Hand-over after the visit to the prosthetics clinics.

They need a five-digit myoelectric partial hand, left side, for people who have lost all fingers and the thumb but keep palm and wrist. It is worn first as a trial fitting: the prosthetist must see how it seats under load, and change a digit within ten minutes with hand tools. They expect 100 a year, each fitted to one wearer.

**First wearer.** The limb's cast measures 43 by 44 mm at the wrist and 75 by 62 mm across the palm, and ends 145 mm beyond the wrist. The forearm is 160 mm round. Usable muscle signals lie at the little-finger edge and on the back of the hand. The wrist must stay free. The other hand is sound.

**Loads.**
- Carry a 20 kg bag on four fingers, 50 N each.
- The handle may ride out toward the fingertips; each finger's knuckle must then hold 3.2 N m.
- Hold 1 kg at a fingertip.
- Take 50 N at the thumb tip, pushing it open.
- All of this must hold with the power off.

**Use.** Grips wanted are bag, fingertip and key; the other hand may help to change between them. Each digit closes within 1.5 s and presses with at least 5 N at its tip.

**Size.** At most 95 mm across the knuckles, 105 mm from knuckle to fingertip and 600 g in all. Anything strapped to the forearm goes under a shirt sleeve, so no more than 16 mm off the skin.

**Power.** The clinics own charging docks for 3.7 V, 800 mAh lithium packs, 42.5 by 24 by 7.2 mm with one corner cut off. Run the hand from two, at 7.4 V. The wearer swaps them without tools.

**Environment.** Sweat and light rain, no immersion. Whatever touches skin must pass ISO 10993-1.

**Cost.** Aim for a works cost of 4,000 euros a set.

---

**Where five motors can go**

The palm is full of palm, so nothing can sit behind the knuckles. Motors on the forearm would have to pull cables across a moving wrist, and on a pulley of 6 mm radius the 3.2 N m needs 3.2 / 0.006 = 530 N in each cable. So every digit carries its own drive in its first segment. Fingers stand 20.5 mm apart, which allows a knuckle fairing 19.4 mm wide and a finger 18 mm wide. A 10 mm gearmotor, 35 mm long, fits lengthwise between the knuckle and a middle joint 47 mm out.

A bag's handle needs a hook, so the middle joint must bend too. A second motor of 35 mm does not fit a 25 mm middle phalanx. A push rod would need room beside the housing's 12 mm nose. I use a doubled 0.8 mm UHMWPE cord instead. It runs from the fixed wheel at the knuckle, under the motor and a brass roller, to a drum on the fingertip. Cord radii of 3.4 and 3.1 mm give 1.1 times the knuckle's travel, 99 degrees in all. The cord only closes the joint and a coil spring opens it, so a knock that folds the tip further just slackens the cord.

**A bag, with the power off**

In the crook of the finger the handle lies 41 mm from the knuckle: 50 N x 41 mm = 2.05 N m. If it lies 20 mm past the middle joint of a hook, its lever is 42 mm at the knuckle, and the cord adds its share: 50 N x (42 + 1.1 x 20) mm = 3.2 N m. That case sizes the fingers' drive.

A bevel or spur stage would run backwards and need a brake, and only 4 mm is left lengthwise between motor and joint pin. A single-start worm locks itself. Module 0.5 on a 6 mm pitch diameter gives a lead angle of 4.8 degrees, which holds above a friction of about 0.08; greased bronze on polished steel should give 0.10 to 0.13. The worm walks round a fixed sector of a 25-tooth wheel.

At 3.2 N m the tooth force is 3.2 / 0.00625 = 512 N:
- Root stress is 0.62 x 512 / (4 x 0.5 x 0.34) = 467 MPa.
- Flank pressure is √(547 x 85,100 / (π x 6.6 x 2.14)), about 1,020 MPa.

Flanks dent at about 1.6 times yield, so a phosphor bronze of 470 MPa fails. The sector is nickel-aluminium bronze, C63020 bought as quenched and tempered bar with a certified 690 MPa; it dents near 1,100. Its teeth wrap the worm over the whole 4 mm face. Module 0.6 in the same proportions would move the centres from 9.25 to 11.1 mm and leave 0.25 mm of sleeve over the nose.

The worm is case-hardened 16MnCr5 in two bronze bushes of its own. Its socket floats on the motor shaft's flats, so the gearhead gives torque only. The 512 N go into a 3 x 8 x 3.5 mm ball race rated 590 N static.

The straightest long finger has the worst lever: at most 47 + 48 + 1.1 x 48 = 148 mm. Pressing with 5 N takes 0.74 N m. With the current limited to 0.91 A, the motor gives 0.87 A x 3.3 mN m/A x 1,600 x 0.73 x 0.29 = 0.97 N m. Running free at 7.4 V, the digit turns at 78 degrees a second.

**A thumb that the other hand sets**

Thumb flexion uses the same drive, with 105 degrees of travel. A sixth motor for rotation would add mass and length, and the brief allows the other hand to help. So the thumb's base turns through 95 degrees on a clamped barrel: 350 N x 0.35 x 3.1 mm x 2 faces = 0.76 N m of friction. The thumb itself has no middle joint.

**Hanging it on one person's palm**

A 2 mm silicone liner, moulded on the corrected cast, grips the limb, and a zip lets the palm through the wrist. Over it goes a 2.5 mm PETG shell, vacuum-formed clear so that the prosthetist can see the liner seat. A laminated socket would be stiffer, but it hides the fit.

The finger bases stand on a stepped strip of 1.2 mm stainless. Each has its own 2 mm stainless tab, whose two legs are bent to the shell, riveted through it and buried in resin. Laser cutting and bending suit this, since every wearer's legs end elsewhere. Strip and tabs are of 301 sheet, bought quarter hard with a certified yield of 515 MPa, which still bends round its own thickness.

**Making 100 sets for 4,000 euros**

The cost aim rules out injection and die-casting tools, which 100 sets a year cannot carry. Nylon pieces are sintered in PA12, and blocks, housings and bases are milled from aluminium. All five digits share one housing, worm, sector and motor, which makes batches of 500. Covers are pressed from silicone on mandrels. Motors, race, pins, electrode amplifiers and batteries are bought.

**Power, leads and assembly**

The two packs lie side by side in a sintered case under one control board, 13.5 mm high in all. A fingernail draws back each catch. Motor leads run in a groove of the sleeve, through an acetal bush in the base and in a loose loop to a plug on the shell. A silicone bellows takes them over the wrist with 34 mm of slack, beside an aramid cord that takes any pull. The electrode leads are screened while they run with the motor wires.

In each drive, the rear bush, worm and front bush go in from the front, then race and motor. The tendon is threaded through the sector before its ends are spliced. The sector drops into the knuckle block, the housing comes down into mesh and the spindle locks both. The frame's tabs and the thumb plate are riveted to the bare shell, because the rivets need access from inside; the liner follows. A digit comes away with one M3 set screw, one plug and the tape that holds its leads.

**What I can promise**

- 20 kg bag: to be tested. The race sees 328 N of 590, and a tab's foot about 200 MPa of 515. The frame's necks are the weak spot: in soft 304 sheet of 230 MPa I estimate first yield between 190 and 226 N, against 200 N, so a bag could bend them and fall. Quarter-hard 301 is just as stiff, so necks and tab feet share the load in the same way, and first yield rises by 515 / 230 to between 425 and 506 N.
- 3.2 N m: to be tested. Teeth and race hold on paper, the race by 1.15 and the flanks by only 1.08. The joint pin's seats in the nylon see about 31 MPa, which needs a long hold test.
- 1 kg at a fingertip: met for strength, at most 1.45 N m, or 232 N on the race of 590, and about 80 N of 1,000 in each cord strand.
- 50 N opening the thumb: the knuckle holds 50 x 68 mm = 3.4 N m, 544 N on the race, with little to spare. Its teeth, race and mount are to be tested.
- Holding without power: by the worm alone; creep under vibration is to be tested.
- 5 N at the tip: about 6 N at the worst lever after spring and cover; the worm's friction is to be tested.
- 1.5 s: met for the fingers, 1.15 s running free and 1.3 s once the packs sag to 6.6 V. The thumb takes 1.35 s at 7.4 V, but 105 / 69.7 = 1.51 s at 6.6 V: missed. Its stop must move in toward 96 degrees, where it meets the middle finger, and then be tested.
- Size: missed by the bellows and the case. The hand meets it, with 86 mm of 95 across the knuckles and 95 mm of 105 for the longest finger. The case with its button is 13.7 mm high, but on a round 160 mm arm its long edges stand √(20.5² + 35²) + 4 - 25.5 = 19 mm off the skin. Its packs must be turned lengthwise to make it narrower. The bellows bows out 32 mm to one side at the wrist, where 16 are allowed. Its spout and bow must be turned to lie round the wrist against the skin, where its own thickness of 11.5 mm fits. The spout's angle, the bow's path and the port's place have to be worked out together on the wearer's arm; how the bellows then lies under a cuff, and whether the wrist still moves freely, has to be tested.
- Mass: not yet shown. My budget is 490 g and the pieces add up to nearer 540 g of 600; a full set with its leads has to be weighed.
- 160 mm forearm: met; the strap takes 150 to 175.
- Muscle signals: an electrode sits at each site; whether the two tell open from close is to be tried on the wearer.
- Grips: the bag works by layout; where the thumb meets the index finger's side for a key has to be worked out. The thumb's knuckle lies 85 mm from the index knuckle, so the two meet at their tips and not pad to pad. To be tried.
- Free wrist, ten-minute digit change and view of the fit: provided for, to be tried at the clinic. The lead loops stand up to 26 mm above the shell and can snag, so they need a soft cover.
- Power: met, 7.4 V from the two packs, swapped without tools; their fit in the clinics' docks is to be tried. If the electronics draw their full 150 mA, 800 mAh last 5.3 hours before any grip, so the wearer carries spares.
- Sweat and rain: to be tested. The case has gaskets, but the digits' slots stay open and the worm relies on its grease.
- ISO 10993-1: to be tested; silicone, 316 stainless and the zip touch the hand, and the case, packs, webbing, buckle and ring touch the forearm, as will the turned bellows and its nylon tie.
- 4,000 euros: not costed; quotes are still to be gathered. Shared drives, sintered nylon and bought motors serve it.

The model that follows doesn't yet have the turned bellows, narrower case, nearer thumb stop or loop cover, and that holds up its release. No wearer should lift a bag before that and before frame and tabs have carried 20 kg on the bench.

design.py (build123d, millimetres) builds the pieces and their assembly, and ends with product, the parts list, where each made piece names the folder of its shop programs. Its other words: bodies: what moves as one, the first standing still; joins: how the copies of a body hold; joints: a tree, each at 0 in the pose drawn; holds_by: the pair that keeps a setting, or hand, or load; stops: copies that meet at the end of a range; couples: gears, screws, belts and cables; springs: their two ends; cables: drawn only; order: each copy with the way it comes from, and how far; show: about six seconds of the product at work; stands: false if it is held, hung or bolted down; mounted: what a wall, door or bench holds; carries: the load of its use; yearly: how many are made in a year; spec: the ratings, loads, sizes and flows of such a product; drives: what moves each axis; tools: tool points with their payload; harnesses: wires and cables with their ends, holds and runs, cut to length. Part 1 of 3:

FILE: design.py
"""Five-digit myoelectric partial hand, left, on its test socket, with the forearm unit."""
import functools
import math
from bisect import bisect
from itertools import accumulate

from build123d import *


# ---- Digit: x toward the tip, y along the knuckle axis, z toward the back; origin on the knuckle axis
TRAVEL, THUMB_TRAVEL, SWIVEL_RANGE = 90, 105, (-5, 90)  # the thumb meets the index tip to tip at 87 and the middle finger at 96, and so stalls on its work
MIDDLE_FLEX, END_BEND = 39, 20
MIDDLE_X, MIDDLE_Z = 47, 7.5
PHALANX, LONG_PHALANX = 25, 29
CARRY_N, CROOK_X, HOLD_NM = 50, 41, 3.2  # a finger's carry limit, where a bag's handle settles, and what the locked knuckle holds if it lies past the middle joint

# Worm stage, 25:1, lead angle 4.8 degrees, self-locking. Mesh, bushes and thrust race are packed with synthetic worm-gear grease, NLGI 2
MODULE, TEETH, PRESSURE_ANGLE, BACKLASH = 0.5, 25, 20, 0.04
WORM_PITCH_D, WORM_HALF, WORM_HUB_D, WORM_COLLAR_D = 6, 3.2, 4.5, 4.5
LEAD = math.pi * MODULE
LEAD_ANGLE = math.degrees(math.atan(MODULE / WORM_PITCH_D))
WORM_D, WORM_ROOT_D = WORM_PITCH_D + 2 * MODULE, WORM_PITCH_D - 2.5 * MODULE
WORM_GAP = LEAD / 2 - 2.5 * MODULE * math.tan(math.radians(PRESSURE_ANGLE))
WHEEL_R = MODULE * TEETH / 2
CENTRES, HOB_R = WHEEL_R + WORM_PITCH_D / 2, WORM_PITCH_D / 2 + 1.25 * MODULE
WHEEL_FACE, WHEEL_W, WHEEL_FLAT, WHEEL_D, THROAT_R = 4, 5.8, -4.5, 14.5, 3
THROAT_HALF = WHEEL_FACE / 2  # the teeth wrap the worm over their whole face
ANCHOR_X, ANCHOR_TOP = (-0.8, 2), -4.6
CORD_HOLE_AT, CORD_HOLE_D, CORD_HOLE_R = (2.7, -3.1), 1.2, 1

# Gearmotor and the worm's bearings, along x. The worm runs in two bushes of its own and floats on the shaft's two flats, so the gearhead gives torque only
# A stall puts 76 N on the front bush (7 MPa), and 157 N of thrust on the ball race in closing (590 N static) or on the rear bush's flange in opening (18 MPa)
MOTOR_D, MOTOR_X, MOTOR_L, GEARHEAD_L = 10, 7, 35, 15
SHAFT_D, SHAFT_L, SHAFT_FLATS, SHAFT_PLAY = 2, 3.2, 1.5, 0.15
WORM_FRONT, WORM_SOCKET_L, WORM_BORE_L, WORM_TAPPED, WORM_DRILLED = MOTOR_X - 0.3, 3.2, 4.5, 3.6, 4.3
WORM_SOCKET = (SHAFT_FLATS + SHAFT_PLAY, SHAFT_D + SHAFT_PLAY)
JOURNAL_D, COLLAR_FACE, END_PLAY, WEB_X, WEB, WEB_HOLE = 3, -3.5, 0.03, -4, 2, 4.2
# The screw that holds the race is tight on the end face of the worm's tail, which is left soft and carries 40 MPa; the shim under the race is picked from steps of 0.02 for 0.02 to 0.04 of end play
THRUST_D, THRUST_W, THRUST_SEAT, SHIM_BORE, SHIM_T = 8, 3.5, 8.1, 4, 0.2
THRUST_X = WEB_X - WEB - SHIM_T - THRUST_W
WORM_TAIL = [(JOURNAL_D - 0.2, THRUST_X), (JOURNAL_D, THRUST_X + 0.3), (JOURNAL_D, COLLAR_FACE),
             (WORM_COLLAR_D, COLLAR_FACE), (WORM_COLLAR_D, -WORM_HALF), (WORM_D, -WORM_HALF)]  # seat of F3-8M, journal, collar
WORM_HUB = [(WORM_D, WORM_HALF), (WORM_HUB_D, WORM_HALF), (WORM_HUB_D, WORM_FRONT - 0.3), (WORM_HUB_D - 0.4, WORM_FRONT)]
FRONT_SEAT, FRONT_SEAT_X, FRONT_BUSH_X, SHOULDER_X = 7.5, 3.5, 4.2, 6.2
FRONT_BUSH_BORE, FRONT_BUSH_D, FRONT_FLANGE_D = WORM_HUB_D + 0.05, FRONT_SEAT + 0.04, MOTOR_D - 0.2
FRONT_BUSH_OUTLINE = [(FRONT_SEAT - 0.3, FRONT_BUSH_X), (FRONT_BUSH_D, FRONT_BUSH_X + 0.3), (FRONT_BUSH_D, SHOULDER_X), (FRONT_FLANGE_D, SHOULDER_X), (FRONT_FLANGE_D, MOTOR_X)]
WORM_BUSH_BORE, WORM_BUSH_D, WORM_FLANGE_D = JOURNAL_D + 0.05, WEB_HOLE + 0.03, 5.6  # pressing in closes the reamed bore to 3.03
WORM_BUSH_OUTLINE = [(WEB_HOLE - 0.3, WEB_X - WEB + 0.1), (WORM_BUSH_D, WEB_X - WEB + 0.4), (WORM_BUSH_D, WEB_X), (WORM_FLANGE_D, WEB_X), (WORM_FLANGE_D, COLLAR_FACE - END_PLAY)]

# Drive housing, bushes and spindle. The nose reaches past the gearhead and carries the sleeve, which stands clear of the motor
TUBE_R, TUBE_END, WORM_ROOM, HEEL_Z, LEAD_IN = 4.8, -9.3, 7.3, 4.55, 0.3
NOSE_D, NOSE_X, NOSE_END, MOTOR_SEAT, MOTOR_ROOM = 12, 5.4, 24, MOTOR_D + 0.05, MOTOR_D + 1.2
CHIN_X, CHIN_Z = 7, ANCHOR_X[1] + 0.05  # the chin meets the block's floor when closed, the heel its top when open
KEY, KEY_D, KEY_L = Pos(17, 0, CENTRES) * Rot(X=135) * Pos(Z=MOTOR_D / 2), 2, 4
LUG_R, LUG_SHIFT, LUG_IN, LUG_SLOT_Z, LUG_SLOT_R = 4.8, 0.6, WHEEL_W / 2 + 0.1, 3.95, 2.1
WHEEL_ROOM = (-6.5, 9.1, WHEEL_FACE + 0.6, 6.5)
SPINDLE_D, SPINDLE_L, SPINDLE_PLAY, SPINDLE_HEAD, SPINDLE_PITCH, DRIVER_SLOT = 3, 16.2, 0.04, 4, 0.5, (1, 0.6)
RELIEF_D, RELIEF_W = 2.8, 1  # the grinding wheel runs out under the spindle's head
BUSH_D, BUSH_BORE, BUSH_FLANGE_D, BUSH_PRESS = 5, 3.05, 6.6, 0.03  # bronze, greased; pressing in closes the reamed bore to 3.03

# Knuckle block, base and fairing
BACK, BLOCK_W, PALM_Z, BLOCK_TOP, BLOCK_NOSE_X = -12, 16.4, -7, 4.5, 1
CHEEK_IN, BLOCK_FLOOR, POCKET_X, RIB_W = 6.2, -5.9, -6.2, 4.4
SLOT_W, CROSS_W, CROSS_X, GUARD_R, GUARD_T, GUARD_END = 3, 6.2, -1.2, 7.3, 0.9, 211  # closed, the gear guard reaches so many degrees round from the back
TENON_W, TENON_H, TENON_L, TENON_Z, TENON_PLAY = 10, 5, 4.8, -1.5, 0.06
BASE_W, BASE_T, BASE_Z, BASE_CHAMFER, BASE_R = 16, 5, (-7.6, 15.4), 2, 4
BASE_BACK = BACK - BASE_T
LOCK_X, LOCK_TIP, LOCK_L = BACK - 2.4, -2, 5
BASE_SCREWS, WIRE_HOLE, WIRE_HOLE_D, WIRE_SLOT = (5, 11.5), (4.2, 7.8), 3, 1.8
LEAD_BORE, LEAD_SEAT_D, LEAD_SEAT_L, LEAD_PLAY = 1.9, 4.5, 1, 0.06
CLIP_AT = (-8.8, -1.5)
FAIRING = [(BACK + 0.1, 18.3, 16), (-6, 19, 18.4), (1, 19.4, 19.4), (10, 19, 19.3)]  # x, width, top
FAIRING_HEM, FAIRING_WALL, FAIRING_WEB, FAIRING_ARCH, PRY_NOTCH_R = -6, 1.4, 1.2, (5.5, 13), 1.2
BUSH_OUTLINE = [(BUSH_D - 0.3, LUG_IN), (BUSH_D + BUSH_PRESS, LUG_IN + 0.4), (BUSH_D + BUSH_PRESS, TUBE_R), (BUSH_FLANGE_D, TUBE_R), (BUSH_FLANGE_D, CHEEK_IN - 0.05)]

# Tendon and return spring: the cord's radii on hub and drum give the coupling of 1.1
# The cord is pre-stretched UHMWPE braid of 1000 N, threaded through the wheel and then spliced to an eye at each end; 10 N at the fingertip pull each strand with 60 N
# 50 N lying 20 mm past the middle joint pull the pair with 323 N: 750 MPa in the hardened pin, which yields at 1400, and 14 MPa on the nylon under the tension plate
CORD_D, CORD_Y, HUB_R, DRUM_R, DRUM_TOP, DRUM_W = 0.8, 2.45, 3, 2.7, 1.9, 5.2
COUPLING = (HUB_R + CORD_D / 2) / (DRUM_R + CORD_D / 2)
FORK_X, FORK_IN, FORK_R, TONGUE_W, TONGUE_R, TONGUE_TOP, PIN_PLAY = 39.6, 4.35, 9.2, 8.2, 3.8, 3.05, 0.1
PIVOT_D, PIN_D = 2, 1.5
DISH_R, DISH_AT = 8, (4, 0, -10.4)  # a dish in the tongue clears the motor's end cap, as far as the fingertip can fold
ROLLER_D, ROLLER_L, ROLLER_BORE, ROLLER_AT = 2.5, 5.8, PIN_D + PIN_PLAY, (37.5, 2.75)
# The leads' groove, with its depths from the motor's can. In a finger it steps up before the roller's pin, which the tendon presses toward it
GROOVE_W, GROOVE_DEEP, GROOVE_SHALLOW, GROOVE_STEP, THUMB_GROOVE_END = 2.2, 2.8, 1.2, 35, 39.3
# The tensioner, in the fingertip's frame: a turn of its screw is 7 degrees of the middle joint, and it has 2.5 mm each way
YOKE_D, YOKE_L, YOKE_NECK, YOKE_GROOVE, YOKE_X, YOKE_Z = 3.5, 5.6, 2.3, (1.35, 2.2), 17.5, -DRUM_R - CORD_D / 2
YOKE_ROOM, TENSION_SEAT, TENSION_L, TENSION_HOLE, TENSION_PLATE = (13, 22), 25.5, 12, 2.3, (7, 4.2, 1.2)
# The spring's lengths are taken between its pins. Wound with 1 N of initial tension, it opens with 20 N mm at the open end (4.4 N), and pulls 8.3 N closed (720 MPa)
SPRING_D, SPRING_WIRE, SPRING_COILS, SPRING_FREE, SPRING_SLOT = 4, 0.5, 33, 17.5, 4.5
SPRING_ARM, SPRING_ANGLE, SPRING_END = 6.6, 66, (33, 0.5)

# Covers: rows of (way along the digit, half width, palm side, back, fullness)
COVER_X, COVER_WALL, COVER_STRETCH, COLLAR_X = 10.5, 1.35, 0.3, 2
HINGE_WALL, HINGE_HALF, HINGE_RAMP = 0.7, 12, 5  # the skin is thin and stands free round the middle joint
CREASE_AT, CREASE_W, CREASE_DEPTH, DIMPLE_AT, DIMPLE_R = -2, 0.5, 0.3, (5.5, 6), 4.5  # from the end bend
FIRST_ROWS = [(COLLAR_X, 8.9, -8.5, 11, 2.7), (20, 9, -8.5, 11, 2.7), (36, 8.7, -8.3, 10.4, 2.6), (46, 9, -8.6, 10.8, 2.6), (55, 7.8, -7.4, 8.2, 2.5)]
END_ROWS = [(-7, 7.2, -7, 7, 2.4), (-3, 7.1, -6.6, 6.6, 2.4), (1, 8, -6.8, 8.4, 2.5), (6, 7.7, -7.6, 6.4, 2.4), (19, 7.5, -8, 6.4, 2.2)]  # from the end bend
THUMB_ROWS = [*FIRST_ROWS[:2], (36, 9.2, -8.3, 10.6, 2.7), (52, 9.8, -9.2, 10.6, 2.7), (68, 9.8, -9.4, 10.4, 2.6)]
TIP_DOME, THUMB_DOME, SPINE_R, SEAM_SLOPE = 7.5, 9, 16, 0.45
TOUCH_D, TOUCH_T, TOUCH_STEM_D = 8, 0.9, 4

# ---- Knuckle frame: x toward the fingers, y toward the little finger, z toward the back
FRAME = Pos(33.3, -15, 64.4) * Rot(Z=-33) * Rot(Y=-17) * Rot(X=-53)
STATIONS = {"index": (-10.5, -20.5, -1, -4.5), "middle": (-0.5, 0, 0, -3), "ring": (-5, 20.5, -5, 4.5), "little": (-15, 41, -10.5, 6.5)}  # x, y, z, fan
SHEET, STATION_W, STATION_H, STATION_Z, NECK_W, NECK_Y = 1.2, 13.4, 22, 4, 8, (8.3, 9.3)
TAB_W, TAB_T, TAB_R, TAB_FOOT, TAB_HOLE, TAB_HOLE_R, TAB_PITCH, SCREW_HOLE = 5.5, 2, 2, (-7, 19), (2.8, 2.6), 1.1, 4, 2.7
TAB_X, TAB_FOOT_W, TAB_FLARE, TAB_FIRST = BASE_BACK - SHEET - TAB_T / 2, 8.5, (3, 8), 6.6
TAB_WING_W, TAB_WING = 13, (-4, -1, 13.5, 16)  # the foot widens round its screws
# Each leg: its length and bend, and the skew and angle of the bend that lays its eye on the shell
TABS = {"index": ((19.1, 92, 40, 55), (16.5, 86, -37, 61)), "middle": ((19.6, 89, 10, 58), (21.7, 72, -8, 34)),
        "ring": ((18.9, 79, 2, 34), (18, 58, 18, 21)), "little": ((19.2, 85, -51, 30), (9.8, 56, 50, 32))}
# The eye is riveted through the shell and buried in resin
TAB_EYE_D, TAB_EYE_AT, TAB_BED, TAB_RIVET = 7.5, 3.8, 0.15, (2.5, 4.7, 4.6)
PAD_R, PAD_H = 7.5, 4.6
FRAME_NOTCH, TAB_NOTCH = 3.4, 4.4

# ---- Thumb swivel, in the thumb's digit frame
THUMB = Pos(-39, -39, 25) * Rot(Z=-124) * Rot(Y=14.5) * Rot(X=101)
SWIVEL_X, BARREL_R, BARREL_Z, EAR_T, PIVOT_HOLE = -22, 4.5, (-0.5, 6), (3, 4), 3.1
# The pivot screw presses disc springs, sleeve and keyed plate on the lined barrel: 350 N x 0.35 x 3.1 mm x 2 faces = 0.76 N m
WASHER_D, WASHER_BORE, WASHER_T, STACK_PLAY, PUSHER_D, PUSHER_L = 8.5, 3.2, 0.5, 0.4, 5, 3.6
DISC_D, DISC_BORE, DISC_T, DISC_CONE, DISC_SQUEEZE = 8, 3.2, 0.5, 0.2, 0.15
PRESSURE_Z, DISC_H = BARREL_Z[0] - WASHER_T - SHEET, DISC_T + DISC_CONE - DISC_SQUEEZE
GAP_Z = (PRESSURE_Z - STACK_PLAY, BARREL_Z[1] + WASHER_T)
EARS_Z = (GAP_Z[0] - EAR_T[0], GAP_Z[1] + EAR_T[1])
FOOT_X, FOOT_T, FOOT_Y, FOOT_FRONT, FOOT_R, PLATE_T = -31.5, 3.5, (-13, -1), -14, 1.5, 3
FOOT_SCREWS, STOP_R, STOP_W = [(-10, 2.5), (-7, -10)], 6.8, 2.6
# The plate is bedded in resin and riveted through the shell, under the bracket and at a tail that follows the shell
# Without the resin's bond, 50 N on the open thumb (4.7 N m) pull a rivet with 170 N, 10 MPa on the PETG under its head; a stall gives a third of that
TAIL_Y, TAIL_Z, TAIL_W, TAIL_L, TAIL_BEND, RIVET_SUNK = -8.5, 12.5, 9, 7.5, 8, 0.8
TAIL = Pos(FOOT_X - PLATE_T / 2, TAIL_Y, TAIL_Z) * Rot(Y=TAIL_BEND)
THUMB_RIVETS = [(Pos(FOOT_X, -5.5, -4) * Rot(Z=-8) * Rot(Y=99) * Pos(Z=-RIVET_SUNK), (3, 5.6, 7.4)),
                (TAIL * Pos(PLATE_T / 2, 0, TAIL_L) * Rot(Z=-14) * Rot(Y=90) * Pos(Z=-RIVET_SUNK), (3, 5.6, 5.7))]  # each square to the shell
THUMB_BEADS = [((FOOT_X - 8, -8, -8), 11), ((FOOT_X - 8, -8, 5), 10), ((FOOT_X - 7, -8, 18), 9)]  # centre and radius
KEY_X, KEY_Y = FOOT_X + FOOT_T + 0.05, FOOT_Y[1] + 0.05
PRESSURE_TAIL = [(SWIVEL_X, 0), (-24, 3.5), (-30.2, 0.6), (-30.2, KEY_Y), (KEY_X, KEY_Y), (KEY_X, -7), (-25.5, -7), (-20.5, -3.5)]  # straddles the foot's edge

# ---- Socket: x along the limb, y toward the little-finger edge, z toward the back; rows of (x, y0, y1, z0, z1, fullness)
SOCKET = Pos(-106, 66, 22.2) * Rot(Z=-28) * Rot(X=-70)
LINER_ROWS = [(-25, -24, 22, -28, 21, 2), (0, -25, 22, -24, 24, 2), (32, -29, 22, -21, 30, 2), (62, -51, 21, -19, 37, 2), (79, -56, 23, -21, 45, 2.15), (94, -55.5, 22.5, -20, 44.3, 2.15), (147, -54.5, 21.5, -18.5, 43, 2.15)]
SOCKET_DOME, SOCKET_TIP, LINER_WALL, SHELL_WALL, RIM_X = 34, (2, 17), 2, 2.3, 83
LINER_SEAM_X, LINER_SEAM_W, LINER_SEAM_DEPTH = 90, 2.3, 0.3
CUFF = Pos(6, 0, 0) * Rot(Z=-12) * Rot(Y=-38)
ZIP_LEAN, ZIP_W, ZIP_END = 8.5, 4, 72
ELECTRODES = [(103, 28), (103, 60)]  # x and angle round the socket: little-finger edge, back of the hand
DOME_D, DOME_H, DOME_EDGE, DOME_R, DOME_PITCH, AMPLIFIER, AMPLIFIER_SEAT, AMPLIFIER_WELL = 6, 1.6, 0.6, 5, 7, (26, 10, 6), 2, 4.2
AMPLIFIER_PLUG_Z, CAP, CAP_PLUG_D, CAP_PLUG_L = 2.5, (22, 8, 1), AMPLIFIER_WELL + 0.4, 1.8
NECK_L, NECK_HOLE, NECK_THREAD, NECK_DRILLED = LINER_WALL + SHELL_WALL + 0.2, 3.4, 3.7, 4.6
NECK_D = NECK_HOLE + 0.04
SHELL_GRIP, LINER_ANCHORS, ANCHOR_D, ANCHOR_L, ANCHOR_FLANGE = 0.2, [(90, 5), (90, 125), (124, 45)], 4, LINER_WALL + SHELL_WALL - 0.2, (10, 0.8)

# ---- Forearm unit: x toward the hand, z away from the arm; origin in the middle of its underside
UNIT = Pos(-112, 58, 58) * Rot(Z=-40) * Rot(Y=-6) * Rot(X=-3)
CASE_L, CASE_W, CASE_R, CASE_H, SEAM_Z, LID_WALL = 90, 49, 8, 13.5, 8.4, 1.2
BATTERY, BATTERY_X, BATTERY_KEY, REBATE = (24, 42.5, 7.2), 25.3, 5, (2, 24, 1.2)
POCKET_PLAY, POCKET_SWING, CATCH_L, CATCH_T, CATCH_W, CATCH_REACH = 0.3, 0.4, 22, 2, 4, 1.6
BAY_L, BAY_W = 24, 45
BOARD_L, BOARD_W, BOARD_T, BOARD_R, CONTACT_HOLE, BOARD_SCREWS = 72, 41, 1, 2, 1.6, [(-8.5, 17.5), (8.5, -17.5)]
CONTACTS = [(s * BATTERY_X - 5.3, y) for s in (-1, 1) for y in (-17, -12)]  # plus and minus of each pack
SEALS = [(CONTACTS[k][0], (CONTACTS[k][1] + CONTACTS[k + 1][1]) / 2) for k in (0, 2)]
SEAL, SEAL_HOLE, CONTACT_PITCH, BOARD_POSTS = (6, 10.4, 2), 2, CONTACTS[1][1] - CONTACTS[0][1], [(x - 3.6, y) for x, y in SEALS]
GASKET_W, GASKET_T, GASKET_GAP, SEAL_SQUEEZE = 1.5, 1.5, 1, 0.6
LID_SCREWS, LID_SEAT, LID_BOSS_D, LID_BOSS_Z = [(x, y) for x in (-41.3, 41.3) for y in (-15.5, 15.5)], 2.2, 4.4, 5.4
TAPPING_D, TAPPING_HEAD, LID_PLAY = 2.2, 4.2, 0.6  # ST2.2; the play round boss, shank and head takes up the 0.4 by which two prints differ
BUTTON_AT, BUTTON_D, MOTOR_PLUG, SIGNAL_PLUG = (27, 9), 8, (-5, -9), (7, -9)
LUG_L, LUG_H, LUG_T, LUG_BAR, LUG_X, LUG_Y, LUG_SLOT = 64, 11.3, 2.4, 3.6, 4, 22.9, (34, 4.7)
EYE, EYE_X = (48, 8.8), -2
SPOUT = Pos(7, CASE_W / 2, 4.2) * Rot(Z=37) * Rot(Y=90 + 9)
SPIGOT_D, SPIGOT_BORE, SPIGOT_L, BELLOWS_FROM, BELLOWS_CUFF, BELLOWS_L = 7.4, 5.6, 12, 7, 5, 80
BELLOWS_WALL, BELLOWS_FOLD, BELLOWS_FOLDS, BOW_ANGLE, BOW_TURN = 0.8, 1.3, 20, 85, 50  # the bow gives the wrist 34 mm of slack
BOW_R = (BELLOWS_L - 2 * BELLOWS_CUFF) / 4 / math.sin(math.radians(BOW_ANGLE))
BELLOWS = UNIT * SPOUT * Pos(Z=BELLOWS_FROM) * Rot(Z=BOW_TURN)
PORT_END = BELLOWS_FROM + BELLOWS_L + 9
BARB = [(SPIGOT_D, 1.4), (SPIGOT_D + 0.6, 1.4), (SPIGOT_D - 0.4, 0)]  # diameter and way from a spigot's end
TIES, TIE_D = (BELLOWS_FROM + 2.2, BELLOWS_FROM + BELLOWS_L - 2.4), 8.6  # on the bellows' cuffs, behind the barbs

BAR = (UNIT * Pos(LUG_X, -LUG_Y, LUG_BAR / 2 - LUG_H)).position
BAND = Pos(BAR.X, BAR.Y) * Rot(Z=-40)
STRAP_W, STRAP_T, FOLD_R, STRAP_BENDS = 25, 1.5, 2.6, (1.7, 1.7, 40)
LOOP_W, LOOP_L, LOOP_GAP, BAND_LEAN = 30, 17, 0.4, 25
BUCKLE_L, BUCKLE_W, BUCKLE_T, BUCKLE_GRIP = 29, 37, 3.6, 4
STRAP_SLOPE, STRAP_END, STRAP_LAP, STRAP_R, PATCH_L = 32, -90, 8, 11, 24
LOOP = Pos(Z=BAR.Z) * Rot(X=BAND_LEAN)
BUCKLE = LOOP * Pos(Z=-LOOP_L)
STRAP_X = (LOOP_W - STRAP_W) / 2
# The strap turns back through a ring on a short second loop, and hooks on its own velour
# On a wrist of 150 mm, 51 mm come back onto 51 of velour; on one of 175, 26 come back, and the whole patch still holds
RING_L, RING_LOOP_L, FAR_LOOP = 10, 8, UNIT * Pos(EYE_X, LUG_Y, LUG_BAR / 2 - EYE[1]) * Rot(X=95)
RING = FAR_LOOP * Pos(Z=-RING_LOOP_L) * Rot(X=-25)

KNUCKLES = {name: FRAME * Pos(x, y, z) * Rot(Z=fan) * Pos(-BASE_BACK, 0, -STATION_Z) for name, (x, y, z, fan) in STATIONS.items()} | {"thumb": THUMB}
DIGITS, FINGERS = list(KNUCKLES), list(STATIONS)
FLEXED = {"index": 24, "middle": 24, "ring": 25, "little": 26, "thumb": 11}
TRAVELS = dict.fromkeys(FINGERS, TRAVEL) | {"thumb": THUMB_TRAVEL}
LINKS = {name: at * Rot(Y=FLEXED[name]) for name, at in KNUCKLES.items()}
MOTOR_AXIS = Pos(0, 0, CENTRES) * Rot(Y=90)
STATORS = {name: at * MOTOR_AXIS for name, at in LINKS.items()}
ROTORS = {name: at * Rot(Z=TEETH * FLEXED[name]) for name, at in STATORS.items()}
MIDDLE = Pos(MIDDLE_X, 0, MIDDLE_Z) * Rot(Y=MIDDLE_FLEX)
TIPS = {name: LINKS[name] * MIDDLE for name in FINGERS}
SPRING_FROM = (Pos(MIDDLE_X, 0, MIDDLE_Z) * Rot(Y=SPRING_ANGLE) * Pos(Z=SPRING_ARM)).position
SPRING_TO = (MIDDLE * Pos(SPRING_END[0], 0, SPRING_END[1])).position
SPRING_L = (SPRING_TO - SPRING_FROM).length - PIN_D
SPRING = Location(Plane(SPRING_FROM, z_dir=SPRING_TO - SPRING_FROM)) * Pos(Z=PIN_D / 2)
TENSIONER = Pos(TENSION_SEAT, 0, YOKE_Z) * Rot(Y=90) * Rot(Z=90)
ALONG_Y, LEAD_WAY = Rot(X=-90), Pos(BACK, *WIRE_HOLE) * Rot(Y=-90)
UP, DOWN = (Align.CENTER, Align.CENTER, Align.MIN), (Align.CENTER, Align.CENTER, Align.MAX)


# ---------------------------------------------------------------- sculpted bodies
def section(y0, y1, z0, z1, n, seam=0):
    """A closed outline across X: n is 2 for an ellipse and more for a fuller one; seam is the slope of a crease on each flank."""
    turns = [k * math.pi / 8 for k in range(16)]
    reach = [(abs(math.cos(t)) ** n + abs(math.sin(t)) ** n) ** (-1 / n) / 2 for t in turns]
    points = [Vector(0, (y0 + y1) / 2 + (y1 - y0) * r * math.cos(t), (z0 + z1) / 2 + (z1 - z0) * r * math.sin(t)) for t, r in zip(turns, reach)]
    if seam:
        halves = [(points[:9], points[1].Z - points[0].Z), (points[8:] + points[:1], points[0].Z - points[1].Z)]
        return Wire([Edge.make_spline(half, [Vector(0, -seam, s) * step for s in (1, -1)], parameters=list(range(9)), scale=False) for half, step in halves])
    return Wire([Edge.make_spline(points[1:] + points[:1], periodic=True, parameters=list(range(17)))])


def even(rows, count):
    """Rows at even steps, on curves that pass through the given ones without overshoot."""
    steps = [math.hypot(b[0] - a[0], max(abs(v - u) for u, v in zip(a[1:5], b[1:5]))) for a, b in zip(rows, rows[1:])]
    rates = [[(v - u) / h for u, v in zip(a, b)] for a, b, h in zip(rows, rows[1:], steps)]
    slopes = [rates[0], *([2 * p * q / (p + q) if p * q > 0 else 0 for p, q in zip(a, b)] for a, b in zip(rates, rates[1:])), rates[-1]]
    run, out = [0, *accumulate(steps)], []
    for s in (i * run[-1] / (count - 1) for i in range(count)):
        k = min(bisect(run, s), len(steps)) - 1
        t, h = (s - run[k]) / steps[k], steps[k]
        out.append([(1 + 2 * t) * (1 - t) ** 2 * a + t * (1 - t) ** 2 * h * p + t * t * (3 - 2 * t) * b + t * t * (t - 1) * h * q
                    for a, b, p, q in zip(rows[k], rows[k + 1], slopes[k], slopes[k + 1])])
    return out


def laid(rows, dome, wall, count, tip=None):
    """The rows moved in by wall, with the last one closed by a dome that ends at tip."""
    *rows, (end, y0, y1, z0, z1, n) = [(x, y0 + wall, y1 - wall, z0 + wall, z1 - wall, n) for x, y0, y1, z0, z1, n in rows]
    y, z = tip or ((y0 + y1) / 2, (z0 + z1) / 2)
    for turn in map(math.radians, range(0, 85, 7)):
        f = math.cos(turn)
        rows.append((end - dome + (dome - wall) * math.sin(turn), y + (y0 - y) * f, y + (y1 - y) * f, z + (z0 - z) * f, z + (z1 - z) * f, n))
    return even(rows, count)


def spine(s, bends):
    """The place at s along a digit, which bends toward the palm round each (corner, angle)."""
    place, done = Pos(Z=MIDDLE_Z), 0
    for corner, angle in bends:
        leg = SPINE_R * math.tan(math.radians(angle / 2))
        if s <= corner - leg:
            break
        share = min((s - corner + leg) / (2 * leg), 1)
        place = place * Pos(corner - leg - done, 0, -SPINE_R) * Rot(Y=angle * share) * Pos(Z=SPINE_R)
        done = min(s, corner + leg)
    return place * Pos(X=s - done)


def digit_bends(phalanx):
    return [(MIDDLE_X, MIDDLE_FLEX), (MIDDLE_X + phalanx, END_BEND)] if phalanx else []


def digit_rows(phalanx, wall, count):
    rows = FIRST_ROWS + [(MIDDLE_X + phalanx + s, *rest) for s, *rest in END_ROWS] if phalanx else THUMB_ROWS
    return laid([(s, -half, half, z0, z1, n) for s, half, z0, z1, n in rows], TIP_DOME if phalanx else THUMB_DOME, wall, count)


@functools.cache
def digit_body(phalanx, wall=0, relief=0):
    """A covered finger with that middle phalanx, or the thumb if it has none, less wall all round; round the middle joint the wall is thinner by relief."""
    sections = []
    for s, y0, y1, z0, z1, n in digit_rows(phalanx, wall, 48 if phalanx else 32):
        ramp = min(max((abs(s - MIDDLE_X) - HINGE_HALF) / HINGE_RAMP, 0), 1)
        out = relief * (1 + math.cos(math.pi * ramp)) / 2
        sections.append(spine(s, digit_bends(phalanx)) * section(y0 - out, y1 + out, z0 - out, z1 + out, n, SEAM_SLOPE if relief or not wall else 0))
    return Solid.make_loft(sections)


@functools.cache
def cover_outside(phalanx):
    """A finger has a crease round its end joint, and a dimple on the back beyond it."""
    with BuildPart() as part:
        add(digit_body(phalanx))
        if phalanx:
            s, *root = min(digit_rows(phalanx, CREASE_DEPTH, 400), key=lambda row: abs(row[0] - MIDDLE_X - phalanx - CREASE_AT))
            ring = Face(Wire.make_circle(11, Plane.YZ)) - Face(section(*root))
            add(spine(s, digit_bends(phalanx)) * Solid.extrude(ring.face(), (CREASE_W, 0, 0)), mode=Mode.SUBTRACT)
            with Locations(spine(MIDDLE_X + phalanx + DIMPLE_AT[0], digit_bends(phalanx)) * Pos(Z=DIMPLE_AT[1] + DIMPLE_R) * ALONG_Y):
                Cylinder(DIMPLE_R, 20, mode=Mode.SUBTRACT)
    return part.solid()


def cover_inside(phalanx):
    return digit_body(phalanx, COVER_WALL, COVER_WALL - HINGE_WALL if phalanx else 0)


@functools.cache
def socket_body(wall=0):
    """The liner's outside, less wall all round."""
    return Solid.make_loft([Pos(X=x) * section(*rest) for x, *rest in laid(LINER_ROWS, SOCKET_DOME, wall, 36, SOCKET_TIP)])


FINE_ROWS = laid(LINER_ROWS, SOCKET_DOME, 0, 400, SOCKET_TIP)


def on_socket(x, angle, out=0):
    """The place on the liner's outside at x and angle from y toward z: its z is the normal, its x runs along the limb."""
    def spot(x, angle):
        x, y0, y1, z0, z1, n = min(FINE_ROWS, key=lambda row: abs(row[0] - x))
        c, s = math.cos(math.radians(angle)), math.sin(math.radians(angle))
        r = (abs(c) ** n + abs(s) ** n) ** (-1 / n) / 2
        return Vector(x, (y0 + y1) / 2 + (y1 - y0) * r * c, (z0 + z1) / 2 + (z1 - z0) * r * s)

    along, around = spot(x + 2, angle) - spot(x - 2, angle), spot(x, angle + 2) - spot(x, angle - 2)
    return Location(Plane(spot(x, angle), x_dir=along, z_dir=around.cross(along))) * Pos(Z=out)


# ---------------------------------------------------------------- sketches
def panel(x0, x1, y0, y1, r=0):
    """A rectangle given by its edges."""
    with BuildSketch() as sketch:
        with Locations(((x0 + x1) / 2, (y0 + y1) / 2)):
            Rectangle(x1 - x0, y1 - y0)
        if r:
            fillet(sketch.vertices(), r)
    return sketch.sketch


def strip(points, radius, thickness):
    """A strip seen on edge: its middle line runs through points and bends with that inside radius, or one to each corner."""
    radii = radius if isinstance(radius, tuple) else [radius] * (len(points) - 2)
    with BuildSketch() as sketch:
        with BuildLine() as line:
            FilletPolyline(*points, radius=[r + thickness / 2 for r in radii])
        trace(line.edges(), thickness)
    return sketch.sketch


def turned(*profile):
    """A piece revolved about Z from its corners (diameter, z)."""
    with BuildPart() as part:
        with BuildSketch(Plane.XZ):
            Polygon(*[(d / 2, z) for d, z in profile], align=None)
        revolve(axis=Axis.Z)
    return part.part


def polar(r, angle):
    """A point at angle from the second axis toward the first."""
    return r * math.sin(math.radians(angle)), r * math.cos(math.radians(angle))


def point(place, x=0, y=0, z=0):
    return [round(v, 3) for v in (place * Pos(x, y, z)).position]


def way(place, x=0, y=0, z=0):
    return [round(v, 6) for v in ((place * Pos(x, y, z)).position - place.position).normalized()]


# ---------------------------------------------------------------- knuckle
def make_finger_base(screws=BASE_SCREWS):
    with BuildPart() as part:
        with BuildSketch(Plane.YZ.offset(BASE_BACK)) as outline:
            add(panel(-BASE_W / 2, BASE_W / 2, *BASE_Z))
            fillet(outline.vertices().group_by(Axis.Y)[-1], BASE_R)
        extrude(amount=BASE_T)
        with Locations(*[Pos(BASE_BACK, s * BASE_W / 2) * Rot(Z=45) for s in (-1, 1)]):
            Box(BASE_CHAMFER * math.sqrt(2), BASE_CHAMFER * math.sqrt(2), 40, mode=Mode.SUBTRACT)
        with BuildSketch(Plane.YZ.offset(BASE_BACK)):
            with Locations((0, TENON_Z)):
                SlotOverall(TENON_W, TENON_H)
        extrude(amount=BASE_T, mode=Mode.SUBTRACT)
        chamfer(part.faces().sort_by(Axis.X)[-1].inner_wires()[0].edges(), 0.3)
        with BuildSketch(Plane.YZ.offset(BASE_BACK)):
            for z in screws:
                with Locations((0, z)):
                    Circle(2.5 / 2)  # M2.5
            with Locations(WIRE_HOLE):
                Circle(WIRE_HOLE_D / 2)
                Rectangle(BASE_W, WIRE_SLOT, align=(Align.MIN, Align.CENTER))  # the leads lift out sideways, with their plug on
        extrude(amount=BASE_T, mode=Mode.SUBTRACT)
        with Locations(LEAD_WAY):
            Cylinder(LEAD_SEAT_D / 2, LEAD_SEAT_L, align=UP, mode=Mode.SUBTRACT)
        with Locations((LOCK_X, 0, TENON_Z)):
            Cylinder(3 / 2, 10, align=DOWN, mode=Mode.SUBTRACT)  # M3: one screw frees the digit
    return part.part


def lead_bush_outline():
    shank, flange, end = WIRE_HOLE_D - LEAD_PLAY, LEAD_SEAT_D - LEAD_PLAY, BASE_T + SHEET
    return [(shank - 0.1, end), (shank, end - 0.2), (shank, LEAD_SEAT_L), (flange, LEAD_SEAT_L), (flange, 0)]


def make_lead_bush():
    """Lines the base's hole, in which the leads slide as the digit closes; the fairing keeps its flange in"""
    outline = lead_bush_outline()
    return turned((LEAD_BORE, outline[0][1]), *outline, (LEAD_BORE, 0))


def knuckle_block(travel):
    """The front edge of its floor stops the housing's chin at that travel."""
    stop = (ANCHOR_X[1] - PALM_Z * math.cos(math.radians(travel))) / math.sin(math.radians(travel))
    with BuildPart() as part:
        with BuildSketch(Plane.XZ):
            with Locations((BLOCK_NOSE_X, 0)):
                Circle(-PALM_Z)
            add(panel(BACK, BLOCK_NOSE_X, PALM_Z, BLOCK_TOP))
            add(panel(BACK, 10, BLOCK_TOP, 10), mode=Mode.SUBTRACT)
        extrude(amount=BLOCK_W / 2, both=True)
        with BuildSketch(Plane.YZ.offset(BACK)):
            with Locations((0, TENON_Z)):
                SlotOverall(TENON_W - TENON_PLAY, TENON_H - TENON_PLAY)
        extrude(amount=-TENON_L)
        chamfer(part.faces().sort_by(Axis.X)[0].edges(), 0.3)
        with BuildSketch(Plane.XY.offset(BLOCK_FLOOR)):  # the rib between the bays keeps the wheel from turning
            add(panel(POCKET_X, 12, RIB_W / 2, CHEEK_IN, 1.6))
            mirror(about=Plane.XZ)
            add(panel(WHEEL_FLAT - 0.02, 12, -CHEEK_IN, CHEEK_IN))
        extrude(amount=12, mode=Mode.SUBTRACT)
        with BuildSketch(Plane.XY.offset(PALM_Z)):  # T-slot for the tendon's keeper and the gear guard
            add(panel(BACK + 0.5, 5, -SLOT_W / 2, SLOT_W / 2, 1.1))
            add(panel(CROSS_X, 5, -CROSS_W / 2, CROSS_W / 2, 1.1))
            add(panel(stop, 12, -CHEEK_IN, CHEEK_IN, 1.1))
        extrude(amount=BLOCK_FLOOR - PALM_Z + 0.2, mode=Mode.SUBTRACT)
        with Locations(*[Pos(WHEEL_FLAT, s * CHEEK_IN, BLOCK_TOP) * Rot(X=45) for s in (-1, 1)]):  # lead-ins for the bushes
            Box(14, LEAD_IN * math.sqrt(2), LEAD_IN * math.sqrt(2), align=(Align.MIN, Align.CENTER, Align.CENTER), mode=Mode.SUBTRACT)
        with Locations(ALONG_Y):
            Cylinder(SPINDLE_D / 2, BLOCK_W, align=DOWN, mode=Mode.SUBTRACT)
            Cylinder(SPINDLE_HEAD / 2, BLOCK_W, align=UP, mode=Mode.SUBTRACT)  # M4 x 0.5
        with Locations(Pos(CLIP_AT[0], 0, CLIP_AT[1]) * ALONG_Y):
            Cylinder(2.5 / 2, BLOCK_W, mode=Mode.SUBTRACT)
        with Locations((LOCK_X, 0, LOCK_TIP)):
            Cylinder(3.1 / 2, 3, align=DOWN, mode=Mode.SUBTRACT)
    return part.part


def make_knuckle_block():
    return knuckle_block(TRAVEL)


def make_thumb_block():
    return knuckle_block(THUMB_TRAVEL)


def wheel_root(y):
    """The roots follow the hob, which is the worm with its tip clearance. Beyond the throat they run straight out"""
    return CENTRES - math.sqrt(HOB_R ** 2 - min(abs(y), THROAT_HALF) ** 2)


def wheel_flank(y, r, side):
    """The point at radius r to which the hob's thread, rolling through, opens the upper tooth gap on that side."""
    reach = []
    for z in (wheel_root(y) + (r - wheel_root(y)) * k / 60 for k in range(60)):
        above = math.hypot(min(abs(y), THROAT_HALF), CENTRES - z) - WORM_PITCH_D / 2
        half = LEAD / 4 + BACKLASH / 2 - above * math.tan(math.radians(PRESSURE_ANGLE))
        advance, turn = MODULE / 2 * math.atan2(y, CENTRES - z), math.acos(z / r)
        reach.append((half + side * advance) / WHEEL_R + abs(turn - r * math.sin(turn) / WHEEL_R))
    x, z = polar(r, side * math.degrees(max(reach)))
    return x, y, z


def tooth_gap():
    sections = []
    for y in (0.5 * k for k in range(-6, 7)):
        left, right = [[wheel_flank(y, wheel_root(y) + 3 * MODULE * (k / 7) ** 2, side) for k in range(8)] for side in (-1, 1)]
        flanks = [Edge.make_spline(points, parameters=list(range(8))) for points in (left, right[::-1])]
        sections.append(Wire([flanks[0], Edge.make_line(left[-1], right[-1]), flanks[1], Edge.make_line(right[0], left[0])]))
    return Solid.make_loft(sections)


def make_wheel_sector(toothed=True):
    """Its teeth hold all that the finger carries. Nickel-aluminium bronze C63020, from bar sold quenched and tempered to AMS 4590, with a certified yield of 690 MPa or more."""
    with BuildPart() as part:
        with BuildSketch():
            add(panel(-WHEEL_D / 2, 0, -WHEEL_W / 2, WHEEL_W / 2))
            with Locations((-WHEEL_R - MODULE - THROAT_R, 0)):
                Circle(THROAT_R, mode=Mode.SUBTRACT)
        revolve(axis=Axis.Y)
        with BuildSketch(Plane.XZ):
            add(panel(-10, WHEEL_FLAT, -10, 10))
            Polygon((-10, -10), (ANCHOR_X[0], -10), (ANCHOR_X[0], -5.5), (-2.6, -4.9), (WHEEL_FLAT, -3.2), (-10, -3.2), align=None)
        extrude(amount=WHEEL_W, both=True, mode=Mode.SUBTRACT)
        for side in (-1, 1):  # the flanks are sunk, which leaves the tendon's hubs and the keeper under them
            with BuildSketch(Plane.XZ.offset(side * WHEEL_FACE / 2)):
                Circle(10)
                Circle(HUB_R, mode=Mode.SUBTRACT)
                add(panel(*ANCHOR_X, -12, ANCHOR_TOP, 0.8), mode=Mode.SUBTRACT)
            extrude(amount=side * WHEEL_W, mode=Mode.SUBTRACT)
        rims = part.edges().filter_by(GeomType.CIRCLE).filter_by(lambda edge: abs(edge.radius - HUB_R) < 0.01).sort_by(Axis.Y)
        chamfer([rims[0], rims[-1]], LEAD_IN)
        with Locations(ALONG_Y):
            Cylinder(SPINDLE_D / 2, 2 * WHEEL_W, mode=Mode.SUBTRACT)
        hole = Pos(CORD_HOLE_AT[0], 0, CORD_HOLE_AT[1])
        with BuildSketch(Plane(hole)):  # the tendon's bight lies in a cross hole with a bell mouth in each flank
            add(panel(0, CORD_HOLE_D / 2 + CORD_HOLE_R, -WHEEL_W, WHEEL_W))
            add(panel(CORD_HOLE_D / 2, WHEEL_R, -WHEEL_FACE / 2, WHEEL_FACE / 2, CORD_HOLE_R), mode=Mode.SUBTRACT)
        revolve(axis=Axis(hole.position, (0, 1, 0)), mode=Mode.SUBTRACT)
        if toothed:
            with Locations(*[Rot(Y=k * 360 / TEETH) for k in range(TEETH)]):
                add(tooth_gap(), mode=Mode.SUBTRACT)
    return part.part


def make_spindle():
    """Wheel and lugs bend it between the cheeks, so it is hardened and ground; its four turns of thread, locked, just keep it in."""
    d, end, neck = SPINDLE_D - SPINDLE_PLAY, SPINDLE_L / 2, CHEEK_IN
    with BuildPart() as part:
        add(turned((0, -end), (d - 0.6, -end), (d, 0.3 - end), (d, neck - RELIEF_W), (RELIEF_D, neck - RELIEF_W), (RELIEF_D, neck),
                   (SPINDLE_HEAD, neck), (SPINDLE_HEAD, end), (0, end)))
        with Locations((0, 0, end)):
            Box(SPINDLE_HEAD + 1, *DRIVER_SLOT, align=DOWN, mode=Mode.SUBTRACT)
    return part.part


def make_bush():
    return turned((BUSH_BORE, BUSH_OUTLINE[0][1]), *BUSH_OUTLINE, (BUSH_BORE, BUSH_OUTLINE[-1][1]))


def make_worm_bush():
    return turned((WORM_BUSH_BORE, WORM_BUSH_OUTLINE[0][1]), *WORM_BUSH_OUTLINE, (WORM_BUSH_BORE, WORM_BUSH_OUTLINE[-1][1]))


def make_front_bush():
    """Carries the worm's hub; the gearhead seats on its flange."""
    return turned((FRONT_BUSH_BORE, FRONT_BUSH_X), *FRONT_BUSH_OUTLINE, (FRONT_BUSH_BORE, MOTOR_X))

def make_fairing():
    inside = BLOCK_W / 2 + 0.1
    with BuildPart() as part:
        for x, width, top in FAIRING:
            with BuildSketch(Plane.YZ.offset(x)):
                add(panel(-width / 2, width / 2, -16, top, 5.5))
        loft()
        for x, _, top in [(FAIRING[0][0] + FAIRING_WEB, *FAIRING[0][1:]), *FAIRING[1:-1], (FAIRING[-1][0] + 1, *FAIRING[-1][1:])]:
            with BuildSketch(Plane.YZ.offset(x)):
                add(panel(-inside, inside, -16.5, top - FAIRING_WALL, 4.2))
        loft(mode=Mode.SUBTRACT)
        with BuildSketch(Plane.YZ.offset(BACK)):  # an arch of the rear wall stays, and braces the flanks
            add(panel(-inside, inside, -17, BLOCK_TOP))
            add(panel(-FAIRING_ARCH[0], FAIRING_ARCH[0], 0, FAIRING_ARCH[1], 3))
        extrude(amount=2 * FAIRING_WEB, mode=Mode.SUBTRACT)
        with BuildSketch(Plane.XZ) as flank:
            add(panel(BACK - 1, FAIRING[-1][0] - 0.2, FAIRING_HEM, 20))
            fillet(flank.vertices().group_by(Axis.X)[-1].sort_by(Axis.Y)[0], 10)
            fillet(flank.vertices().group_by(Axis.X)[-1].sort_by(Axis.Y)[-1], 6)
            with Locations((BACK, CLIP_AT[1])):  # a blade lifts the pip out here
                Circle(PRY_NOTCH_R, mode=Mode.SUBTRACT)
        extrude(amount=12, both=True, mode=Mode.INTERSECT)
        with Locations(*[Pos(CLIP_AT[0], s * (inside - 0.35), CLIP_AT[1]) * Rot(X=s * 106) for s in (-1, 1)]):
            Cylinder(1.1, 0.8, align=DOWN)  # pips with sloping faces, which snap into the block
        with Locations(*[(-5, s * (inside - 0.3), BLOCK_TOP) for s in (-1, 1)]):
            Box(12, 1.2, 1, align=UP)  # ledges that rest on its cheeks
    return part.part


# ---------------------------------------------------------------- motor link
def make_drive_housing():
    x0, x1, width, top = WHEEL_ROOM
    with BuildPart() as part:
        add(MOTOR_AXIS * turned((0, TUBE_END), (2 * TUBE_R, TUBE_END), (2 * TUBE_R, NOSE_X), (0, NOSE_X)))
        split(bisect_by=Plane.XY.offset(CENTRES))
        with BuildSketch(Plane.XZ):
            add(panel(TUBE_END, NOSE_X, HEEL_Z, CENTRES))
            add(panel(LUG_SHIFT - LUG_R, NOSE_X, -LUG_SHIFT, CENTRES))
            add(panel(0, CHIN_X, CHIN_Z, CENTRES))
            with Locations((LUG_SHIFT, -LUG_SHIFT)):
                Circle(LUG_R)
        extrude(amount=TUBE_R, both=True)
        mouth = BUSH_D + 2 * LEAD_IN
        add(ALONG_Y * turned((0, -TUBE_R), (mouth, -TUBE_R), (BUSH_D, LEAD_IN - TUBE_R), (BUSH_D, TUBE_R - LEAD_IN), (mouth, TUBE_R), (0, TUBE_R)), mode=Mode.SUBTRACT)
        add(MOTOR_AXIS * turned((0, NOSE_X), (NOSE_D, NOSE_X), (NOSE_D, NOSE_END - LEAD_IN), (NOSE_D - 2 * LEAD_IN, NOSE_END), (0, NOSE_END)))
        bores = turned((0, TUBE_END), (THRUST_SEAT, TUBE_END), (THRUST_SEAT, WEB_X - WEB), (WEB_HOLE, WEB_X - WEB),  # seat of thrust bearing F3-8M
                       (WEB_HOLE, WEB_X - 0.6 * LEAD_IN), (WEB_HOLE + 2 * LEAD_IN, WEB_X), (WORM_ROOM, WEB_X), (WORM_ROOM, FRONT_SEAT_X),
                       (FRONT_SEAT, FRONT_SEAT_X), (FRONT_SEAT, SHOULDER_X - 0.6 * LEAD_IN), (FRONT_SEAT + 2 * LEAD_IN, SHOULDER_X),
                       (MOTOR_SEAT, SHOULDER_X), (MOTOR_SEAT, NOSE_END - LEAD_IN), (MOTOR_SEAT + 2 * LEAD_IN, NOSE_END), (0, NOSE_END))
        add(MOTOR_AXIS * bores, mode=Mode.SUBTRACT)
        extrude(Plane.XY.offset(LUG_SLOT_Z) * panel(BACK, x1, -LUG_IN, LUG_IN, LUG_SLOT_R), -12, mode=Mode.SUBTRACT)
        extrude(panel(x0, x1, -width / 2, width / 2, 1.6), top, mode=Mode.SUBTRACT)
        with Locations(KEY):
            Cylinder((KEY_D + PIN_PLAY) / 2, KEY_L, mode=Mode.SUBTRACT)
    return part.part


def make_worm():
    """Right hand, one start; at z = 0 its crest lies on +X."""
    mouth = WORM_GAP / 2 + (WORM_D - WORM_ROOT_D + 0.2) / 2 * math.tan(math.radians(PRESSURE_ANGLE))
    with BuildSketch(Plane.XZ) as gap:
        Polygon((WORM_ROOT_D / 2, -WORM_GAP / 2), (WORM_D / 2 + 0.1, -mouth), (WORM_D / 2 + 0.1, mouth), (WORM_ROOT_D / 2, WORM_GAP / 2), align=None)
    turn = Solid.sweep(gap.sketch.face(), Wire([Edge.make_helix(LEAD, LEAD, WORM_PITCH_D / 2)]), is_frenet=True)
    with BuildPart() as part:
        pilot, floor = WORM_SOCKET[0], WORM_FRONT - WORM_BORE_L
        add(Rot(Z=90) * turned((0, THRUST_X), *WORM_TAIL, *WORM_HUB, (pilot + 1, WORM_FRONT), (pilot, WORM_FRONT - 0.5), (pilot, floor), (0, floor)))
        with Locations(Pos(Z=THRUST_X) * Rot(X=180)):
            CounterBoreHole(1.6 / 2, 2 / 2, WORM_TAPPED, WORM_DRILLED)  # M2
        for k in range(-3, 2):
            add(Pos(Z=(k + 0.5) * LEAD) * turn, mode=Mode.SUBTRACT)
        with Locations((0, 0, WORM_FRONT)):
            Box(*WORM_SOCKET, WORM_SOCKET_L, align=DOWN, mode=Mode.SUBTRACT)
    return part.part


def motor_sleeve(phalanx, travel, groove):
    """What fills a cover, bored for nose, motor and leads, with the guard that hides the wheel's teeth"""
    with BuildPart() as part:
        add(digit_body(phalanx, COVER_WALL - COVER_STRETCH))
        with Locations(ALONG_Y):
            Cylinder(BLOCK_NOSE_X - PALM_Z + 0.4, 20, mode=Mode.SUBTRACT)
        extrude(panel(0, CHIN_X + 0.3, -TUBE_R - 0.3, TUBE_R + 0.3), CENTRES, mode=Mode.SUBTRACT)
        with BuildSketch(Plane.XZ):
            Circle(GUARD_R + GUARD_T)
            add(panel(6, 10, 0.4, 1.7))
            Circle(GUARD_R, mode=Mode.SUBTRACT)
            Polygon((0, 0), polar(14, GUARD_END - travel), (12, 1.7), (0, 1.7), align=None, mode=Mode.INTERSECT)
        extrude(amount=SLOT_W / 2 - 0.3, both=True)
        end = MOTOR_X + MOTOR_L + 0.3
        add(MOTOR_AXIS * turned((0, 0), (NOSE_D + 0.2, 0), (NOSE_D + 0.2, NOSE_END), (MOTOR_ROOM, NOSE_END), (MOTOR_ROOM, end), (0, end)), mode=Mode.SUBTRACT)
        for depth, length in groove:
            with BuildSketch(Plane.YZ):
                with Locations(Pos(0, CENTRES) * Rot(Z=-45) * Pos(X=MOTOR_D / 2)):
                    SlotOverall(2 * depth, GROOVE_W)
            extrude(amount=length, mode=Mode.SUBTRACT)
        with Locations(KEY):  # the sleeve is bonded on the nose, and a dowel clocks and locks it
            Cylinder((KEY_D + PIN_PLAY) / 2, 2 * KEY_L, align=UP, mode=Mode.SUBTRACT)
    return part.part


def make_finger_sleeve():
    with BuildPart() as part:
        add(motor_sleeve(PHALANX, TRAVEL, [(GROOVE_DEEP, GROOVE_STEP), (GROOVE_SHALLOW, FORK_X)]))
        with BuildSketch(Plane.XZ) as fork:
            with Locations((MIDDLE_X, MIDDLE_Z)):
                Polygon((-50, -15), (-9, -15), (-9, -8.8), (4.5, -3.2), (8.9, 2.6), (5.8, 6.5), (-1, 8.1), (-6, 12), (-50, 12), align=None)
            fillet(fork.vertices().sort_by(Axis.X)[-3:], 2)
        extrude(amount=10, both=True, mode=Mode.INTERSECT)
        extrude(panel(FORK_X, 60, -FORK_IN, FORK_IN), 20, both=True, mode=Mode.SUBTRACT)
        with BuildSketch(Plane.XZ):  # the tendon's way, open under the roller for threading
            Polygon((0, 1.8), (14, 1.8), (26, 1.15), (26, -2), (MIDDLE_X, -2), (MIDDLE_X, 6), (0, 6), align=None)
        extrude(amount=ROLLER_L / 2 + 0.25, both=True, mode=Mode.SUBTRACT)
        with BuildSketch(Plane.XZ):
            with Locations((MIDDLE_X, MIDDLE_Z)):
                Circle((PIVOT_D + PIN_PLAY) / 2)
            with Locations((SPRING_FROM.X, SPRING_FROM.Z), ROLLER_AT):
                Circle((PIN_D + PIN_PLAY) / 2)
        extrude(amount=10, both=True, mode=Mode.SUBTRACT)
    return part.part


def make_thumb_core():
    with BuildPart() as part:
        add(motor_sleeve(None, THUMB_TRAVEL, [(GROOVE_DEEP, THUMB_GROOVE_END)]))
        add(MOTOR_AXIS * turned((0, 40), (9, 40), (9, 55), (4, 59), (0, 59)), mode=Mode.SUBTRACT)
    return part.part


def fingertip(phalanx):
    """The rigid core beyond the middle joint, whose axis is its origin"""
    bed_end = SPRING_END[0] + 2
    with BuildPart() as part:
        add(MIDDLE.inverse() * digit_body(phalanx, COVER_WALL - COVER_STRETCH))
        with BuildSketch(Plane.XZ):
            Polygon((6.4, 12), (6.4, -1.1), (9.5, -1.1), (19, -20), (55, -20), (55, 12), align=None)
            Circle(FORK_R, mode=Mode.SUBTRACT)
        extrude(amount=10, both=True, mode=Mode.INTERSECT)
        with BuildSketch(Plane.XZ):  # tongue
            Circle(TONGUE_R)
            add(panel(0, 12, -TONGUE_R, TONGUE_TOP))
        extrude(amount=TONGUE_W / 2, both=True)
        with Locations(DISH_AT):
            Sphere(DISH_R, rotation=(0, 90, 0), mode=Mode.SUBTRACT)
        with BuildSketch(Plane.XZ):  # the tendon goes once round the drum, whose back is flat under the spring, and on along the palm side
            Circle(TONGUE_R + 0.4)
            add(panel(0, YOKE_X, -10, YOKE_Z + CORD_D))
            Circle(DRUM_R, mode=Mode.SUBTRACT)
            add(panel(-DRUM_R, DRUM_R, DRUM_TOP, DRUM_R + 0.2))
        extrude(amount=DRUM_W / 2, both=True, mode=Mode.SUBTRACT)
        extrude(Plane.XZ * panel(*YOKE_ROOM, -10, YOKE_Z + YOKE_D / 2 + 0.25), YOKE_L / 2 + 0.25, both=True, mode=Mode.SUBTRACT)
        with BuildSketch(Plane.XZ):  # the spring's bed, with windows at the yoke and at the screw's head
            Polygon((0, DRUM_TOP), (bed_end, -2), (bed_end, 14), (0, 14), align=None)
            add(panel(*YOKE_ROOM, YOKE_Z, 2))
            add(panel(TENSION_SEAT, SPRING_END[0] - 1, -12, 2))
            add(panel(TENSION_SEAT, bed_end, YOKE_Z, 2))
        extrude(amount=SPRING_SLOT / 2, both=True, mode=Mode.SUBTRACT)
        wide, high, _ = TENSION_PLATE  # the plate slides in from the palm side
        extrude(Plane.XZ * panel(TENSION_SEAT, TENSION_SEAT + SHEET + 0.4, -12, YOKE_Z + high / 2 + 0.2), wide / 2 + 0.2, both=True, mode=Mode.SUBTRACT)
        with Locations(TENSIONER):  # a key reaches the screw from the fingertip's end
            Cylinder(TENSION_HOLE / 2, TENSION_L, align=DOWN, mode=Mode.SUBTRACT)
            Cylinder(4.3 / 2, 30, align=UP, mode=Mode.SUBTRACT)
        with BuildSketch(Plane.XZ):
            Circle((PIVOT_D + 0.3) / 2)  # spring and tendon take up the play
            with Locations(SPRING_END):
                Circle((PIN_D + PIN_PLAY) / 2)
        extrude(amount=10, both=True, mode=Mode.SUBTRACT)
    return part.part


def make_fingertip():
    return fingertip(PHALANX)


def make_long_fingertip():
    return fingertip(LONG_PHALANX)


def make_roller():
    return tube(ROLLER_BORE, ROLLER_D, ROLLER_L)


def make_tendon_yoke():
    """A barrel nut with a groove for each of the tendon's eyes."""
    near, far = YOKE_GROOVE
    half = [(YOKE_D, near), (YOKE_NECK, near), (YOKE_NECK, far), (YOKE_D, far), (YOKE_D, YOKE_L / 2), (0, YOKE_L / 2)]
    with BuildPart() as part:
        add(Rot(Z=90) * turned(*[(d, -z) for d, z in half[::-1]], *half))
        Cylinder(2 / 2, 2 * YOKE_D, rotation=(0, 90, 0), mode=Mode.SUBTRACT)  # M2
    return part.part


def make_tension_plate():
    """Spreads the tension screw's pull over the fingertip's nylon"""
    with BuildPart() as part:
        with BuildSketch():
            RectangleRounded(*TENSION_PLATE)
            Circle(TENSION_HOLE / 2, mode=Mode.SUBTRACT)
        extrude(amount=SHEET)
    return part.part


def make_return_spring():
    return tube(SPRING_D - 2 * SPRING_WIRE, SPRING_D, SPRING_L)


def cover(phalanx):
    """Silicone of Shore A 20. A finger's is moulded bent, as it lies; its thin hinge takes 15 N mm to open fully."""
    with BuildPart() as part:
        add(cover_outside(phalanx))
        split(bisect_by=Plane.YZ.offset(COVER_X))
        add(cover_inside(phalanx), mode=Mode.SUBTRACT)
    return part.part


def make_finger_cover():
    return cover(PHALANX)


def make_index_cover():
    with BuildPart() as part:
        add(cover(PHALANX))
        with Locations(TOUCH):
            Cylinder(TOUCH_STEM_D / 2, 10, align=UP, mode=Mode.SUBTRACT)
    return part.part


def make_long_finger_cover():
    return cover(LONG_PHALANX)


def make_thumb_cover():
    return cover(None)


def make_touch_pad():
    """A conductive cap for touch screens; its origin is the centre of the fingertip's dome."""
    with BuildPart() as part:
        with BuildSketch(Plane.XZ):
            Circle(TIP_DOME + TOUCH_T / 2)
            Circle(TIP_DOME - TOUCH_T / 2, mode=Mode.SUBTRACT)
            Rectangle(TOUCH_STEM_D, 2 * TIP_DOME)
            Circle(TIP_DOME - COVER_WALL + COVER_STRETCH / 2, mode=Mode.SUBTRACT)
            add(panel(0, TOUCH_D / 2, 0, 10), mode=Mode.INTERSECT)
        revolve(axis=Axis.Z)
    return part.part


# ---------------------------------------------------------------- mounts
def frame_line():
    """The corners of the frame's middle line: two to a station, with a stepped neck between stations."""
    stations, corners = list(STATIONS.values()), []
    for k, (x, y, _, fan) in enumerate(stations):
        for side in (-1, 1):
            behind = 0 <= k + side < len(stations) and stations[k + side][0] > x
            corners.append(tuple(point(Pos(x, y) * Rot(Z=fan), -SHEET / 2, side * NECK_Y[behind])[:2]))
    return corners


def frame_necks():
    """The palm-side edge of each neck."""
    heights = [z for _, _, z, _ in STATIONS.values()]
    return [max(pair) - STATION_H / 2 + 2 for pair in zip(heights, heights[1:])]


def lead_notch(width):
    """Round the lead bush, and open to the side."""
    with BuildSketch() as sketch:
        with Locations((STATION_W / 2, WIRE_HOLE[1])):
            SlotCenterToCenter(STATION_W - 2 * WIRE_HOLE[0], width)
    return sketch.sketch
